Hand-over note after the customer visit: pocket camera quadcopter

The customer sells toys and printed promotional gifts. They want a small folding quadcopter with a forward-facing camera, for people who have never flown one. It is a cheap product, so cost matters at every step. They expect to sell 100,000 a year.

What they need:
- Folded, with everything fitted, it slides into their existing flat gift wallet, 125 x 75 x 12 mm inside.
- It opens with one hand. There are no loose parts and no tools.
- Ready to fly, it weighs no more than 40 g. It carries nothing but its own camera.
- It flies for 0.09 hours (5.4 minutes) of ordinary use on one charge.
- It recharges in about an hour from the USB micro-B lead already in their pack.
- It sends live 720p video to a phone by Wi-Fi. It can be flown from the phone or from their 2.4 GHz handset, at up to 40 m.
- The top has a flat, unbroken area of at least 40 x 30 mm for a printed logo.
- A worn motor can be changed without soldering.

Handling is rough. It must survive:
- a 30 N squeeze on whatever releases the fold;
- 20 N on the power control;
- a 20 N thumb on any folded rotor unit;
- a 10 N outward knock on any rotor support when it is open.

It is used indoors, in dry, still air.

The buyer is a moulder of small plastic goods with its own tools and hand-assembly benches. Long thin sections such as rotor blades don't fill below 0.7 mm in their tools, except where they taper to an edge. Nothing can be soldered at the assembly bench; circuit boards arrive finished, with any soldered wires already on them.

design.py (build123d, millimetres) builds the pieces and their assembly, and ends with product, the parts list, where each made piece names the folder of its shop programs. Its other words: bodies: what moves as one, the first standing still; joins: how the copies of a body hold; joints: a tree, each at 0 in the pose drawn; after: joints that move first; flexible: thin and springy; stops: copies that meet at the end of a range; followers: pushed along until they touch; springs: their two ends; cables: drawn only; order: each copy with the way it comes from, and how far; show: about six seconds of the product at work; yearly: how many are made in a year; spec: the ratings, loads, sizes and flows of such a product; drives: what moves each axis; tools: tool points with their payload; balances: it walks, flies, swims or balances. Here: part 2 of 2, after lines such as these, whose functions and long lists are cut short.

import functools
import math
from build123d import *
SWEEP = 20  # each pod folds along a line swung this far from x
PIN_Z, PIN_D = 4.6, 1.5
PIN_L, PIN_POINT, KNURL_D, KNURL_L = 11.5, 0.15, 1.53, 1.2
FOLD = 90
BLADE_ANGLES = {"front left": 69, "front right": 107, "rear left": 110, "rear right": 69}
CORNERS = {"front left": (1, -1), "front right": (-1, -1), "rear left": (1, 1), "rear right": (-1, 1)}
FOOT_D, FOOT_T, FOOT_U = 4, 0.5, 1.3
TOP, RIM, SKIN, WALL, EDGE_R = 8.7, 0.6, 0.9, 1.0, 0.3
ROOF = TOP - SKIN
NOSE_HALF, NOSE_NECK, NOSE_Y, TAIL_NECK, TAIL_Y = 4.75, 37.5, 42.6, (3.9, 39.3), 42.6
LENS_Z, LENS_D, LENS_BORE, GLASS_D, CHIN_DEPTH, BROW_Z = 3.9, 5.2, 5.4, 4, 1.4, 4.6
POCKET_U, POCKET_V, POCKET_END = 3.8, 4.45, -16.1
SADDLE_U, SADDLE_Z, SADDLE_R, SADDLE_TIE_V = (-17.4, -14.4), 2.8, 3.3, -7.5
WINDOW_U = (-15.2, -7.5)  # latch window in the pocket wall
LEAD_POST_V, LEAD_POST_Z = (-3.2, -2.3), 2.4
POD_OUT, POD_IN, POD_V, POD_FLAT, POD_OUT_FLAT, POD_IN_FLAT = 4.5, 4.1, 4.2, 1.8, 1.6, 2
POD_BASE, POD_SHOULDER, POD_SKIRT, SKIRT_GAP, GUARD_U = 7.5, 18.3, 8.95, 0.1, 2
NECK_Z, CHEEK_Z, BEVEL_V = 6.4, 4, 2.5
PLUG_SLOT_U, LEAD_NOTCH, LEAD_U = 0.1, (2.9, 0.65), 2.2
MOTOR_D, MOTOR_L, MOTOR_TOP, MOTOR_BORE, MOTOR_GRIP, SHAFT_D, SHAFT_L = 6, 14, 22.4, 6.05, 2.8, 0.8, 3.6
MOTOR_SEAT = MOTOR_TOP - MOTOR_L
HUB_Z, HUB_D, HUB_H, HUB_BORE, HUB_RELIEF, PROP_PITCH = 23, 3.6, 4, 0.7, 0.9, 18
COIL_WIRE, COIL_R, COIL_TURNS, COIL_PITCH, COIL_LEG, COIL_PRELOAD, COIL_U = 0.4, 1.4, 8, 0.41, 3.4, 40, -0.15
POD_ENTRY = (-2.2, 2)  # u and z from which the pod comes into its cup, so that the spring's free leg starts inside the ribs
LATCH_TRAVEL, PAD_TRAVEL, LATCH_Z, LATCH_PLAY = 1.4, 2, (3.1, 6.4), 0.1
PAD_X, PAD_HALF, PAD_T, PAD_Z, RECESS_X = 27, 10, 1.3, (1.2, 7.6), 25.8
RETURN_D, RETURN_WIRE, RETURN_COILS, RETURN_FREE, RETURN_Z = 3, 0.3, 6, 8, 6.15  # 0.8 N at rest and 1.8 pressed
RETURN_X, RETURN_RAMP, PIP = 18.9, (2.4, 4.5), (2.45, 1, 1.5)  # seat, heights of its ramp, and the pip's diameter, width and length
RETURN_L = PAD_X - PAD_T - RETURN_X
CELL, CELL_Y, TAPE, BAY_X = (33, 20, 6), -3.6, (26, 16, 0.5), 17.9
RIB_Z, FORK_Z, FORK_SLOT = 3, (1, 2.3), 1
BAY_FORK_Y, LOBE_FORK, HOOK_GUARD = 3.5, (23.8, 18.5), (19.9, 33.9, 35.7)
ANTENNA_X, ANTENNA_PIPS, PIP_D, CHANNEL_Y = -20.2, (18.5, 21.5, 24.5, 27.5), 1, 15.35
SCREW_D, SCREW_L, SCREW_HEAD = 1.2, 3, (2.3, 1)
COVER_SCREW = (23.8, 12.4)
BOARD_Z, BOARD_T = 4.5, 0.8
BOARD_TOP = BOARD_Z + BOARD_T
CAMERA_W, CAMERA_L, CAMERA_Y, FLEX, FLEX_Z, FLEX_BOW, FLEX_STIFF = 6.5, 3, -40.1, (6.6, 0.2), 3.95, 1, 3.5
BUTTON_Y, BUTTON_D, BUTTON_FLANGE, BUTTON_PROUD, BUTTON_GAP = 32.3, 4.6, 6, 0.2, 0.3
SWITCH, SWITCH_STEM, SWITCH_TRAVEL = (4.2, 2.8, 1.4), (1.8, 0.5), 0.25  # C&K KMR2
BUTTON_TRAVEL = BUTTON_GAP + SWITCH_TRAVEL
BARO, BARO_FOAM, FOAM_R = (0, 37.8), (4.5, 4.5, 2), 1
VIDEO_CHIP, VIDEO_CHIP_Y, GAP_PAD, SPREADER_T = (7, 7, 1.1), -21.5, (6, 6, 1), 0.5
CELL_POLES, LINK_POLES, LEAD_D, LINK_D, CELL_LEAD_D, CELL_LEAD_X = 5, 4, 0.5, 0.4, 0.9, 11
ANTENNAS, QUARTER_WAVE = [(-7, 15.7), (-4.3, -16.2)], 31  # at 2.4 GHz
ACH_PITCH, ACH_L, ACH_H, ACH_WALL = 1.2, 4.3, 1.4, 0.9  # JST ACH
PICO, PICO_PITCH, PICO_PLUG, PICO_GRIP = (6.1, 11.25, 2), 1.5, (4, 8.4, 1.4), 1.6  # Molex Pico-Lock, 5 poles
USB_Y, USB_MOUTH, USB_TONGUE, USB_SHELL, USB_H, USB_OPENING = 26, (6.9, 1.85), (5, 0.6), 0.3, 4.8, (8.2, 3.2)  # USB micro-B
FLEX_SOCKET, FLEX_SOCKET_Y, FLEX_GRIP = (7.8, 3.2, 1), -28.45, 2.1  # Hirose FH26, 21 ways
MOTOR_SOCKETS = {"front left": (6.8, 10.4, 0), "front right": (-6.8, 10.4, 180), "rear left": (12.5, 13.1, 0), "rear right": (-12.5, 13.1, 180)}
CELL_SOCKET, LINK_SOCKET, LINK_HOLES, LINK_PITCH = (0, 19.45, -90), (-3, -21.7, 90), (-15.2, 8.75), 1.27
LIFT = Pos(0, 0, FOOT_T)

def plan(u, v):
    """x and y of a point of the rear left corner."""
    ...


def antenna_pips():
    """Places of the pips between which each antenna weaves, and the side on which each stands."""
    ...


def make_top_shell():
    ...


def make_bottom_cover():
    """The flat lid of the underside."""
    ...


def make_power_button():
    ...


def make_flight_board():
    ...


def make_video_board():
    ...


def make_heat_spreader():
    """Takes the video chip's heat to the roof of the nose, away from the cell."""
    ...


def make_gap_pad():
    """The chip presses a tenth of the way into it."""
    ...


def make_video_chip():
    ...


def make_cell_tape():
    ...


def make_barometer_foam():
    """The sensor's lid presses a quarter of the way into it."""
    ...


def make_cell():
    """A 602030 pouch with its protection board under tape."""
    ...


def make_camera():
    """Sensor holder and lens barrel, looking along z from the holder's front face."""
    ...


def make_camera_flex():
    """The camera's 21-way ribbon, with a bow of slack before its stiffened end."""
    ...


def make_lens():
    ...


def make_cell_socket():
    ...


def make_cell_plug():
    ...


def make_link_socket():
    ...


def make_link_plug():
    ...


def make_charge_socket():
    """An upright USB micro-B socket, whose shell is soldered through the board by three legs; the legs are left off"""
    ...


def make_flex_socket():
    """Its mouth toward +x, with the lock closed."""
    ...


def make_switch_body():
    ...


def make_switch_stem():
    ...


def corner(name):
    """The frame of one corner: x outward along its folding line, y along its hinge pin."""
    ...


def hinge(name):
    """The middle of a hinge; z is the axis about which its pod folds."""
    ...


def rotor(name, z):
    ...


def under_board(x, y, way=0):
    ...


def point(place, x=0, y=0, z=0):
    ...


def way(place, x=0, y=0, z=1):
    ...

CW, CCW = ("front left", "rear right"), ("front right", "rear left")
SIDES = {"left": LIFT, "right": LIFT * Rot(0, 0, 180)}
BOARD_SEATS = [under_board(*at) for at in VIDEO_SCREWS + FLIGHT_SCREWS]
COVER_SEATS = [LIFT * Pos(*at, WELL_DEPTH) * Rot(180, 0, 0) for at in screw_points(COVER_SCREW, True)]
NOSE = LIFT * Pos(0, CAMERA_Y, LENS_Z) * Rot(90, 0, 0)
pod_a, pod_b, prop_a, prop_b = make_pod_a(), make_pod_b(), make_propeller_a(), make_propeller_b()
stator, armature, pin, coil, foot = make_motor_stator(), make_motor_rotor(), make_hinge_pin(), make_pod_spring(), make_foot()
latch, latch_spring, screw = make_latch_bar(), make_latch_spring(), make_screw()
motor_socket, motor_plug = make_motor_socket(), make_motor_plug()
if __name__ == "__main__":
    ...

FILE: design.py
    assembly = Compound(children=[
        LIFT * make_top_shell(),  # Top shell-1
        LIFT * make_bottom_cover(),  # Bottom cover-1
        *[corner(n) * pod_a for n in CW],  # Pod A
        *[corner(n) * pod_b for n in CCW],  # Pod B
        *[rotor(n, MOTOR_SEAT) * stator for n in CW],  # Motor A stator
        *[rotor(n, MOTOR_SEAT) * stator for n in CCW],  # Motor B stator
        *[rotor(n, MOTOR_SEAT) * armature for n in CW],  # Motor A rotor
        *[rotor(n, MOTOR_SEAT) * armature for n in CCW],  # Motor B rotor
        *[rotor(n, HUB_Z) * prop_a for n in CW],  # Propeller A
        *[rotor(n, HUB_Z) * prop_b for n in CCW],  # Propeller B
        *[hinge(n) * Rot(90 + 90 * math.prod(CORNERS[n]), 0, 0) * Pos(0, 0, -PIN_L / 2) * pin for n in CORNERS],  # Hinge pin
        *[hinge(n) * Pos(COIL_U, 0) * coil for n in CORNERS],  # Pod spring
        *[side * latch for side in SIDES.values()],  # Latch bar
        *[side * Pos(RETURN_X, 0, RETURN_Z) * Rot(0, 90, 0) * latch_spring for side in SIDES.values()],  # Latch spring
        NOSE * make_camera(),  # Camera-1
        NOSE * Pos(0, 0, CAMERA_Y + NOSE_Y - 1.1) * make_lens(),  # Lens-1
        LIFT * Pos(0, 0, FLEX_Z) * make_camera_flex(),  # Camera flex-1
        LIFT * Pos(0, 0, BOARD_Z) * make_flight_board(),  # Flight board-1
        LIFT * Pos(0, 0, BOARD_Z) * make_video_board(),  # Video board-1
        LIFT * Pos(0, VIDEO_CHIP_Y, BOARD_TOP) * make_video_chip(),  # Video chip-1
        LIFT * Pos(0, VIDEO_CHIP_Y, ROOF - SPREADER_T - GAP_PAD[2]) * make_gap_pad(),  # Gap pad-1
        LIFT * Pos(0, 0, ROOF - SPREADER_T) * make_heat_spreader(),  # Heat spreader-1
        *[under_board(*at) * motor_socket for at in MOTOR_SOCKETS.values()],  # Motor socket
        *[under_board(*at) * motor_plug for at in MOTOR_SOCKETS.values()],  # Motor plug
        under_board(*LINK_SOCKET) * make_link_socket(),  # Link socket-1
        under_board(*LINK_SOCKET) * make_link_plug(),  # Link plug-1
        under_board(*CELL_SOCKET) * make_cell_socket(),  # Cell socket-1
        under_board(*CELL_SOCKET) * make_cell_plug(),  # Cell plug-1
        under_board(0, USB_Y, 180) * make_charge_socket(),  # Charge socket-1
        under_board(0, FLEX_SOCKET_Y, -90) * make_flex_socket(),  # Flex socket-1
        under_board(0, BUTTON_Y) * make_switch_body(),  # Switch body-1
        under_board(0, BUTTON_Y) * make_switch_stem(),  # Switch stem-1
        LIFT * Pos(0, BUTTON_Y, SKIN) * make_power_button(),  # Power button-1
        LIFT * Pos(*BARO, ROOF - BARO_FOAM[2]) * make_barometer_foam(),  # Barometer foam-1
        LIFT * Pos(0, CELL_Y, ROOF - TAPE[2]) * make_cell_tape(),  # Cell tape-1
        LIFT * Pos(0, CELL_Y, ROOF - TAPE[2] - CELL[2]) * make_cell(),  # Cell-1
        *[seat * screw for seat in BOARD_SEATS + COVER_SEATS],  # Screw
        *[corner(n) * Pos(FOOT_U, 0) * foot for n in CORNERS],  # Foot
    ])


def of(name, piece):
    """The copy of a handed piece at that corner; # stands for its letter."""
    hand = CW if name in CW else CCW
    return f"{piece.replace('#', 'A' if hand is CW else 'B')}-{hand.index(name) + 1}"


def nth(name, piece):
    return f"{piece}-{list(CORNERS).index(name) + 1}"


def copies(piece, count):
    return [f"{piece}-{k + 1}" for k in range(count)]


def stowed(name):
    """The turn of a rotor that lines its blades up with the slot."""
    sx, sy = CORNERS[name]
    return 90 + sx * sy * SWEEP - BLADE_ANGLES[name]


def beside(run, out):
    """The corners of a run, moved to its left in plan by out."""
    ways = [Vector(b[0] - a[0], b[1] - a[1]).normalized() for a, b in zip(run, run[1:])]
    return [tuple(Vector(p) + Vector(-come.Y - go.Y, come.X + go.X) * (out / (1 + come.dot(go)))) for p, come, go in zip(run, ways[:1] + ways, ways + ways[-1:])]


def cable(d, colour, corners, body="body", carried=1):
    """A cable along corners in the shell's frame, each rounded to over three diameters; that body carries its first points."""
    spots = [Vector(c) for c in corners]
    ways = [(b - a).normalized() for a, b in zip(spots, spots[1:])]
    through = [(spots[0], ways[0])]
    for spot, come, go in zip(spots[1:], ways, ways[1:]):
        reach = 3.05 * d * math.tan(math.radians(come.get_angle(go)) / 2)
        through += [(spot - come * reach, come), (spot + go * reach, go)]
    through.append((spots[-1], ways[-1]))
    return {"d": d, "finish": colour, "through": [[body if k < carried else "body", point(LIFT, *p), way(LIFT, *w)] for k, (p, w) in enumerate(through)]}


def motor_lead(name, k):
    """One lead from the brush cap: round the hinge in a loop that draws in as the pod folds, under a lug, along the pocket's corner, through the latch window and the forks to its plug."""
    sx, sy = CORNERS[name]
    side, low, held, mouth = 2 * k - 1, SKIN + LEAD_D / 2 + 0.05, FORK_Z[1] - LEAD_D / 2, BOARD_Z - ACH_H / 2 - 0.1
    out, heel, corner_v, guard, lane = side * LEAD_D / 2, POCKET_U - 0.4, LEAD_POST_V[0] - 0.6, HOOK_GUARD[0] - 0.6, BAY_X + FORK_SLOT / 2
    x, y = abs(MOTOR_SOCKETS[name][0]) + ACH_L / 2, sy * MOTOR_SOCKETS[name][1]
    loop = [(*plan(u, -out), z) for u, z in ((LEAD_U, MOTOR_SEAT), (LEAD_U, NECK_Z + 0.2), (heel, PIN_Z + 0.3))]
    run = [(*plan(heel, 0), low), (*plan(-0.1, 0), low), (*plan(-0.1, corner_v), low), (*plan(WINDOW_U[1] - 2, corner_v), low), (guard, HOOK_GUARD[1] - 1.5, low + 0.3),
           (LOBE_FORK[0], LOBE_FORK[1] + 0.9, held), (LOBE_FORK[0], LOBE_FORK[1] - 1.2, held)]
    run += [(lane + 1, y, held), (x + 2.2, y, held + 0.1)] if sy > 0 else [(lane, COVER_SCREW[1] - 1.4, held), (lane, y + 2.4, held), (lane - 3, y + 0.8, held + 1), (x + 3.5, y + 0.8, mouth)]
    end = [(x + reach, y - side * ACH_PITCH / 2, mouth) for reach in (0.8, 0)]
    colour = {True: ("blue", "red"), False: ("white", "black")}[name in CW][k]
    return cable(LEAD_D, f"{colour} plastic", [(sx * a, sy * b, c) for a, b, c in loop + beside(run, out) + end], f"{name} pod", 3)


def cell_lead(pole, row, d, colour):
    """A lead from the end of the cell that has its protection board; the S gives the plug its way in and out."""
    face, back = CELL_Y + CELL[1] / 2, CELL_SOCKET[1] - PICO[0] / 2 - PICO_GRIP
    start, x, y = CELL_LEAD_X + row * CELL_LEAD_D, (pole - CELL_POLES // 2) * PICO_PITCH, face + (3.1 + row) * CELL_LEAD_D
    low, high = ROOF - TAPE[2] - CELL[2] + 1, BOARD_Z - PICO[2] / 2 - 0.1
    dip, rise = (low - 0.3, high - 0.7) if d == CELL_LEAD_D else (low - 1, low - 1)
    return cable(d, f"{colour} plastic", [(start, face, low), (start, y, dip), (x, y, rise), (x, back, high)])


def link_core(k):
    """One core of the lead that is soldered to the flight board and plugs into the video board; it passes the right end of the cell as a bundle of two by two."""
    hole, x, mouth = (LINK_HOLES[0] + k * LINK_PITCH, LINK_HOLES[1]), LINK_SOCKET[0] + (k - 1.5) * ACH_PITCH, BOARD_Z - ACH_H / 2 - 0.1
    out, z, lane = (0.5 - k % 2) * LINK_D, FORK_Z[1] - LEAD_D - LINK_D * (k // 2 + 0.5), -BAY_X - FORK_SLOT / 2
    run = beside([(*hole, z), (lane, hole[1], z), (lane, 3 - CHANNEL_Y, z), (lane + 3, -CHANNEL_Y, z + 0.7), (x, -CHANNEL_Y, z + 0.9)], -out)
    return cable(LINK_D, ("red", "black", "yellow", "green")[k] + " plastic", [(*hole, BOARD_Z), *run, *((x, LINK_SOCKET[1] + ACH_L / 2 + reach, mouth) for reach in (0.8, 0))])


def antenna(x, y):
    """A quarter wave of wire from its hole, woven between the pips under the roof and open at its far end."""
    end, z = math.copysign(1, y), ROOF - LEAD_D / 2 - 0.1
    run = [(x, abs(y), BOARD_TOP), (x, abs(y), z), (x - 2.2, CHANNEL_Y, z), (ANTENNA_X, CHANNEL_Y, z), *((ANTENNA_X - side * LEAD_D / 3, at, z) for at, side in antenna_pips())]
    run.append((ANTENNA_X, run[-1][1] + QUARTER_WAVE + 1.4 - sum(map(math.dist, run, run[1:])), z))  # its bends take up 1.4
    return cable(LEAD_D, "grey plastic", [(a, end * b, c) for a, b, c in run])


RED = "#e23b3e plastic"
MOTOR = "coreless brushed motor 0614, 3.7 V 4.4 W, 55000 rpm, 0.8 mm shaft, "
CAMERA = "camera module OV3660, 1/5 inch, 720p, 6.5 x 6.5 mm on a 21-way flex"
TACT = "tactile switch C&K KMR2, 2 N, with its return dome"
UPWARD, DOWNWARD = {"from": [0, 0, -1], "travel": 12}, {"from": [0, 0, 1], "travel": 20}
SCREWS = copies("Screw", len(BOARD_SEATS + COVER_SEATS))
TURNS = 4 * 360

product = {
    "name": "Foldable mini camera quadcopter",
    "yearly": 100000,
    "balances": True,
    "pieces": {
        **{name: {"folder": name.lower().replace(" ", "_"), "material": material, "finish": finish} for name, material, finish in [
            ("Top shell", "ABS", RED), ("Bottom cover", "ABS", RED), ("Pod A", "ABS", RED), ("Pod B", "ABS", RED), ("Propeller A", "PP", RED), ("Propeller B", "PP", RED),
            ("Latch bar", "acetal (POM)", RED), ("Power button", "ABS", RED), ("Hinge pin", "cold-heading steel C10C", "blackened steel"), ("Pod spring", "spring steel", "steel"), ("Latch spring", "spring steel", "steel"),
            ("Flight board", "FR4", "green"), ("Video board", "FR4", "blue"), ("Heat spreader", "aluminium 5052-H32", "aluminium"),
            ("Cell tape", "foam", "white foam"), ("Barometer foam", "foam", "black foam")]},
        "Motor A stator": {"bought": MOTOR + "clockwise", "material": "steel", "finish": "#d84a4e paint", "grams": 1.35},
        "Motor A rotor": {"bought": MOTOR + "clockwise", "material": "copper", "finish": "copper", "grams": 0.35},
        "Motor B stator": {"bought": MOTOR + "anticlockwise", "material": "steel", "finish": "#d84a4e paint", "grams": 1.35},
        "Motor B rotor": {"bought": MOTOR + "anticlockwise", "material": "copper", "finish": "copper", "grams": 0.35},
        "Screw": {"bought": f"TAPPING {SCREW_D}x{SCREW_L}"},
        "Foot": {"bought": f"FOOT {FOOT_D}x{FOOT_T}"},
        "Cell": {"bought": "lithium polymer cell 602030, 3.7 V 250 mAh 25 C, with protection board, thermistor and AWG 24 leads", "material": "aluminium", "finish": "aluminium", "grams": 7},
        "Camera": {"bought": CAMERA, "material": "PC", "finish": "black plastic", "grams": 0.5},
        "Lens": {"bought": CAMERA, "material": "glass", "finish": "#14241c plastic", "grams": 0.03},
        "Camera flex": {"bought": CAMERA, "material": "PET", "finish": "#c98a2b plastic", "grams": 0.02, "flexible": True},
        "Switch body": {"bought": TACT, "material": "PA6", "finish": "steel", "grams": 0.04},
        "Switch stem": {"bought": TACT, "material": "PA6", "finish": "black plastic", "grams": 0.01},
        "Flex socket": {"bought": "flex socket Hirose FH26-21S-0.3SHW, with flip lock", "material": "PA6", "finish": "black plastic", "grams": 0.04},
        "Charge socket": {"bought": "upright USB micro-B socket Molex 105133-0001, 10000 matings", "material": "stainless steel 304", "finish": "steel", "grams": 0.25},
        "Video chip": {"bought": "Wi-Fi processor ESP32-PICO-V3-02, 8 MB flash and 2 MB PSRAM, 3.3 V 0.6 W", "material": "bakelite", "finish": "black plastic", "grams": 0.15},
        "Gap pad": {"bought": "soft thermal gap pad 6 x 6 x 1, self-adhesive, 3 W/mK", "material": "silicone", "finish": "grey rubber", "grams": 0.1},
        **{f"{use} {part}": {"bought": f"{part} {kind}", "material": "PA6", "finish": finish, "grams": grams}
           for use, kind, grams in (("Motor", "JST ACH, 2 poles, keyed, 2.5 A a pole", 0.02), ("Link", "JST ACH, 4 poles, keyed, 2 A a pole", 0.04),
                                    ("Cell", "Molex Pico-Lock 1.5 mm, 5 poles, keyed and locking, 3 A a pole", 0.1))
           for part, finish in (("socket", "#e8dfc4 plastic"), ("plug", "white plastic"))},
    },
    "bodies": {
        "body": ["Top shell-1"],
        **{f"{n} pod": [of(n, "Pod #"), of(n, "Motor # stator")] for n in CORNERS},
        **{f"{n} rotor": [of(n, "Motor # rotor"), of(n, "Propeller #")] for n in CORNERS},
        "left latch": ["Latch bar-1"], "right latch": ["Latch bar-2"], "button": ["Power button-1"], "stem": ["Switch stem-1"],
    },
    "joins": [
        *([of(n, a), of(n, b), "press"] for n in CORNERS for a, b in (("Motor # stator", "Pod #"), ("Propeller #", "Motor # rotor"))),
        *([nth(n, "Hinge pin"), "Top shell-1", "press"] for n in CORNERS),
        *([nth(n, "Foot"), "Top shell-1", "glue"] for n in CORNERS),
        ["Bottom cover-1", "Top shell-1", "snap"],
        ["Cell tape-1", "Top shell-1", "glue"], ["Cell-1", "Cell tape-1", "glue"], ["Barometer foam-1", "Top shell-1", "glue"],
        ["Heat spreader-1", "Top shell-1", "glue"], ["Gap pad-1", "Heat spreader-1", "glue"],
        *([part, "Flight board-1", "solder"] for part in [*copies("Motor socket", 4), "Cell socket-1", "Charge socket-1", "Switch body-1"]),
        *([part, "Video board-1", "solder"] for part in ("Link socket-1", "Flex socket-1", "Video chip-1")),
        # The plugs click into their sockets over friction ribs
        *([f"{use} plug-{k + 1}", f"{use} socket-{k + 1}", "press"] for use, count in (("Motor", 4), ("Link", 1), ("Cell", 1)) for k in range(count)),
    ],
    "joints": [
        # A pod also clicks in over its tooth's ramp with the pad at rest, and the tooth then holds it two degrees short of its stop
        *({"name": f"{n} fold", "type": "hinge", "on": "body", "moves": f"{n} pod", "at": point(hinge(n)), "axis": way(hinge(n)), "range": [0, FOLD],
           "after": {f"{n} spin": stowed(n), f"{n.split()[1]} release": LATCH_TRAVEL}} for n in CORNERS),
        *({"name": f"{n} spin", "type": "hinge", "on": f"{n} pod", "moves": f"{n} rotor", "at": point(rotor(n, MOTOR_TOP)), "axis": [0, 0, 1]} for n in CORNERS),
        *({"name": f"{n} release", "type": "slide", "on": "body", "moves": f"{n} latch", "at": point(side, PAD_X, 0, RETURN_Z), "axis": way(side, -1, 0, 0), "range": [0, LATCH_TRAVEL]} for n, side in SIDES.items()),
        {"name": "power", "type": "slide", "on": "body", "moves": "button", "at": point(LIFT, 0, BUTTON_Y, SKIN), "axis": [0, 0, 1], "range": [0, BUTTON_TRAVEL]},
        {"name": "switch", "type": "slide", "on": "body", "moves": "stem", "at": point(LIFT, 0, BUTTON_Y, BOARD_Z - SWITCH[2]), "axis": [0, 0, 1], "range": [0, SWITCH_TRAVEL]},
    ],
    "stops": [
        *({"joint": f"{n} fold", "at": at, "between": [of(n, piece), "Top shell-1"]} for n in CORNERS for at, piece in ((0, "Pod #"), (FOLD, "Motor # stator"))),
        *({"joint": f"{n} release", "at": at, "between": [f"Latch bar-{k + 1}", "Top shell-1"]} for k, n in enumerate(SIDES) for at in (0, LATCH_TRAVEL)),
        {"joint": "power", "at": 0, "between": ["Power button-1", "Bottom cover-1"]},
        {"joint": "power", "at": BUTTON_TRAVEL, "between": ["Power button-1", "Switch stem-1"]},
        {"joint": "switch", "at": SWITCH_TRAVEL, "between": ["Switch stem-1", "Switch body-1"]},
    ],
    "followers": [{"joint": "switch", "between": ["Switch stem-1", "Power button-1"], "toward": -1}],
    "springs": [
        *({"copy": nth(n, "Pod spring"), "from": ["body", point(hinge(n), COIL_U + COIL_R, -COIL_LEG, -COIL_TURNS * COIL_PITCH / 2)],
           "to": [f"{n} pod", point(hinge(n), COIL_U + COIL_R, COIL_LEG, COIL_TURNS * COIL_PITCH / 2)]} for n in CORNERS),
        *({"copy": f"Latch spring-{k + 1}", "from": ["body", point(side, RETURN_X, 0, RETURN_Z)], "to": [f"{n} latch", point(side, RETURN_X + RETURN_L, 0, RETURN_Z)]} for k, (n, side) in enumerate(SIDES.items())),
    ],
    "drives": [{"joint": f"{n} spin", "by": [of(n, "Motor # stator"), of(n, "Motor # rotor")], "rated": 0.00045, "peak": 0.00075, "speed": 39000 * 6, "brake": False} for n in CORNERS],
    "tools": [{"on": "Camera-1", "at": point(LIFT, 0, -NOSE_Y, LENS_Z), "payload_kg": 0}],
    # BAT   3.7 V, 2.1 A in hover, 5.3 A at the most: from the cell by two red and two black leads to J1 of the flight board, whose doubled poles are rated 6 A.
    # USB   5 V, 0.3 A: charge socket J2 to the charger U6, which reads the cell's thermistor by the yellow lead and lights D5 while it charges.
    # SYS   3.7 V, 5.3 A at the most: BAT through the power switch Q5. The power button toggles it by U7 without the processor, and so cuts all four motors.
    # 3V0   3.0 V, 40 mA: regulator U5, fed by BAT and enabled by SYS, for the processor U1, gyro and accelerometer U2, barometer U3 and handset receiver U4, all on the flight board.
    # Motors, 0.65 A each for 70 % of the time in hover and 1.25 A at the peak: front left J3 by Q1, front right J4 by Q2, rear left J5 by Q3, rear right J6 by Q4, each with two leads
    #       and a flyback diode. Each side returns through a shunt, by which U1 holds its pair to 2.5 A and cuts it when a rotor is blocked.
    # 3V3   3.3 V, 0.25 A, 0.5 A in bursts: buck-boost converter U8 on SYS, so it holds when the cell sags. With ground and a serial pair it runs in four cores from J7
    #       to the video board, which makes 2.8 and 1.5 V from it and reaches the camera by its flex.
    # There are no brakes
    "cables": [
        *(motor_lead(n, k) for n in CORNERS for k in (0, 1)),
        *(cell_lead(pole, row, CELL_LEAD_D, colour) for row, (pole, colour) in enumerate([(0, "black"), (1, "black"), (3, "red"), (4, "red")])),
        cell_lead(2, -1, LEAD_D, "yellow"),
        *(link_core(k) for k in range(LINK_POLES)),
        *(antenna(*at) for at in ANTENNAS),
    ],
    # The shell lies on its roof until the cover is on. Each pod comes lugs first, with its spring lying in its cradle and its leads laid ahead of it.
    # The antennas are woven between their pips before the right latch bar covers them.
    "order": [
        {"put": ["Top shell-1"]},
        *(step for n in CORNERS for step in (
            {"group": f"{n} pod", "steps": [{"put": [of(n, "Pod #")]}, {"put": [of(n, "Motor # stator"), of(n, "Motor # rotor")], **DOWNWARD}, {"put": [nth(n, "Pod spring")], **UPWARD}]},
            {"put": [f"@{n} pod"], "path": [way(corner(n), POD_ENTRY[0], 0, POD_ENTRY[1]), [0, 0, 12]]},
            {"put": [nth(n, "Hinge pin")], "from": way(hinge(n), 0, 0, -math.prod(CORNERS[n])), "travel": PIN_L + 2})),
        {"put": ["Heat spreader-1", "Barometer foam-1"], **UPWARD},
        {"put": ["Gap pad-1"], **UPWARD},
        {"put": ["Camera-1", "Lens-1", "Camera flex-1"], "path": [[0, 2.6, 0], [0, 0, -12]]},
        {"group": "video", "steps": [{"put": ["Video board-1"]}, {"put": ["Link socket-1", "Flex socket-1"], **UPWARD}, {"put": ["Video chip-1"], **DOWNWARD}]},
        {"put": ["@video"], "path": [[0, FLEX_GRIP + 0.2, -0.15], [0, 0, -12]]},  # its open socket slides on to the flex, and is locked
        {"group": "flight", "steps": [{"put": ["Flight board-1"]}, {"put": [*copies("Motor socket", 4), "Cell socket-1", "Charge socket-1"], **UPWARD},
                                      {"put": ["Switch body-1", "Switch stem-1"], **UPWARD}]},
        {"put": ["@flight"], **UPWARD},
        {"put": SCREWS[:len(BOARD_SEATS)], **UPWARD},
        *(step for k, (n, side) in enumerate(SIDES.items(), 1) for step in (
            {"group": f"{n} latch", "steps": [{"put": [f"Latch bar-{k}"]}, {"put": [f"Latch spring-{k}"], "from": way(side, -1, 0, 0), "travel": 20}]},
            {"put": [f"@{n} latch"], **UPWARD})),
        {"put": [*copies("Motor plug", 4), "Link plug-1"], **UPWARD},
        {"put": ["Cell tape-1"], **UPWARD},
        {"put": ["Cell-1"], **UPWARD},
        {"put": ["Cell plug-1"], "path": [[0, -PICO_PLUG[0] - 0.1, 0], [0, 0, -12]]},
        {"put": ["Power button-1"], **UPWARD},
        {"put": ["Bottom cover-1"], **UPWARD},
        {"put": SCREWS[len(BOARD_SEATS):], **UPWARD},
        {"put": copies("Foot", 4), **UPWARD},
        {"put": [of(n, "Propeller #") for n in CORNERS], **DOWNWARD},
    ],
    "show": [
        {"move": {"power": BUTTON_TRAVEL}, "seconds": 0.15},
        {"move": {"power": 0}, "light": True, "seconds": 0.15},
        {"move": {f"{n} spin": stowed(n) + (-TURNS if n in CW else TURNS) for n in CORNERS}, "seconds": 2.6, "steady": True},
        {"move": {f"{n} release": LATCH_TRAVEL for n in SIDES}, "seconds": 0.2},
        {"move": {f"{n} fold": FOLD for n in CORNERS}, "seconds": 1.3},
        {"move": {f"{n} release": 0 for n in SIDES}, "seconds": 0.5},
        {"move": {f"{n} release": LATCH_TRAVEL for n in SIDES}, "seconds": 0.5},
        {"move": {f"{n} fold": 0 for n in CORNERS}, "seconds": 0.5},
        {"move": {f"{n} release": 0 for n in SIDES}, "seconds": 0.2},
    ],
    "spec": {"grams": 36, "volts": 3.7, "watts": 10, "run_hours": 0.09,
             # A hard squeeze on a pad and on the button, a thumb on the folded pod's stop, a propeller pressed on, and a knock on a pod
             "loads": [{"joint": "left release", "newtons": 30}, {"joint": "power", "newtons": 20},
                       {"on": "Top shell-1", "newtons": 20, "way": [0, 0, -1], "at": point(corner(CW[0]), sum(SADDLE_U) / 2, 0, PIN_Z - MOTOR_D / 2)},
                       {"on": "Pod A-1", "newtons": 20, "way": [0, 0, -1], "at": point(corner(CW[0]), 0, 0, MOTOR_SEAT)},
                       {"on": "Pod A-1", "newtons": 10, "way": way(corner(CW[0]), 1, 0, 0), "at": point(corner(CW[0]), -POD_IN, 0, POD_SHOULDER)}]},
}
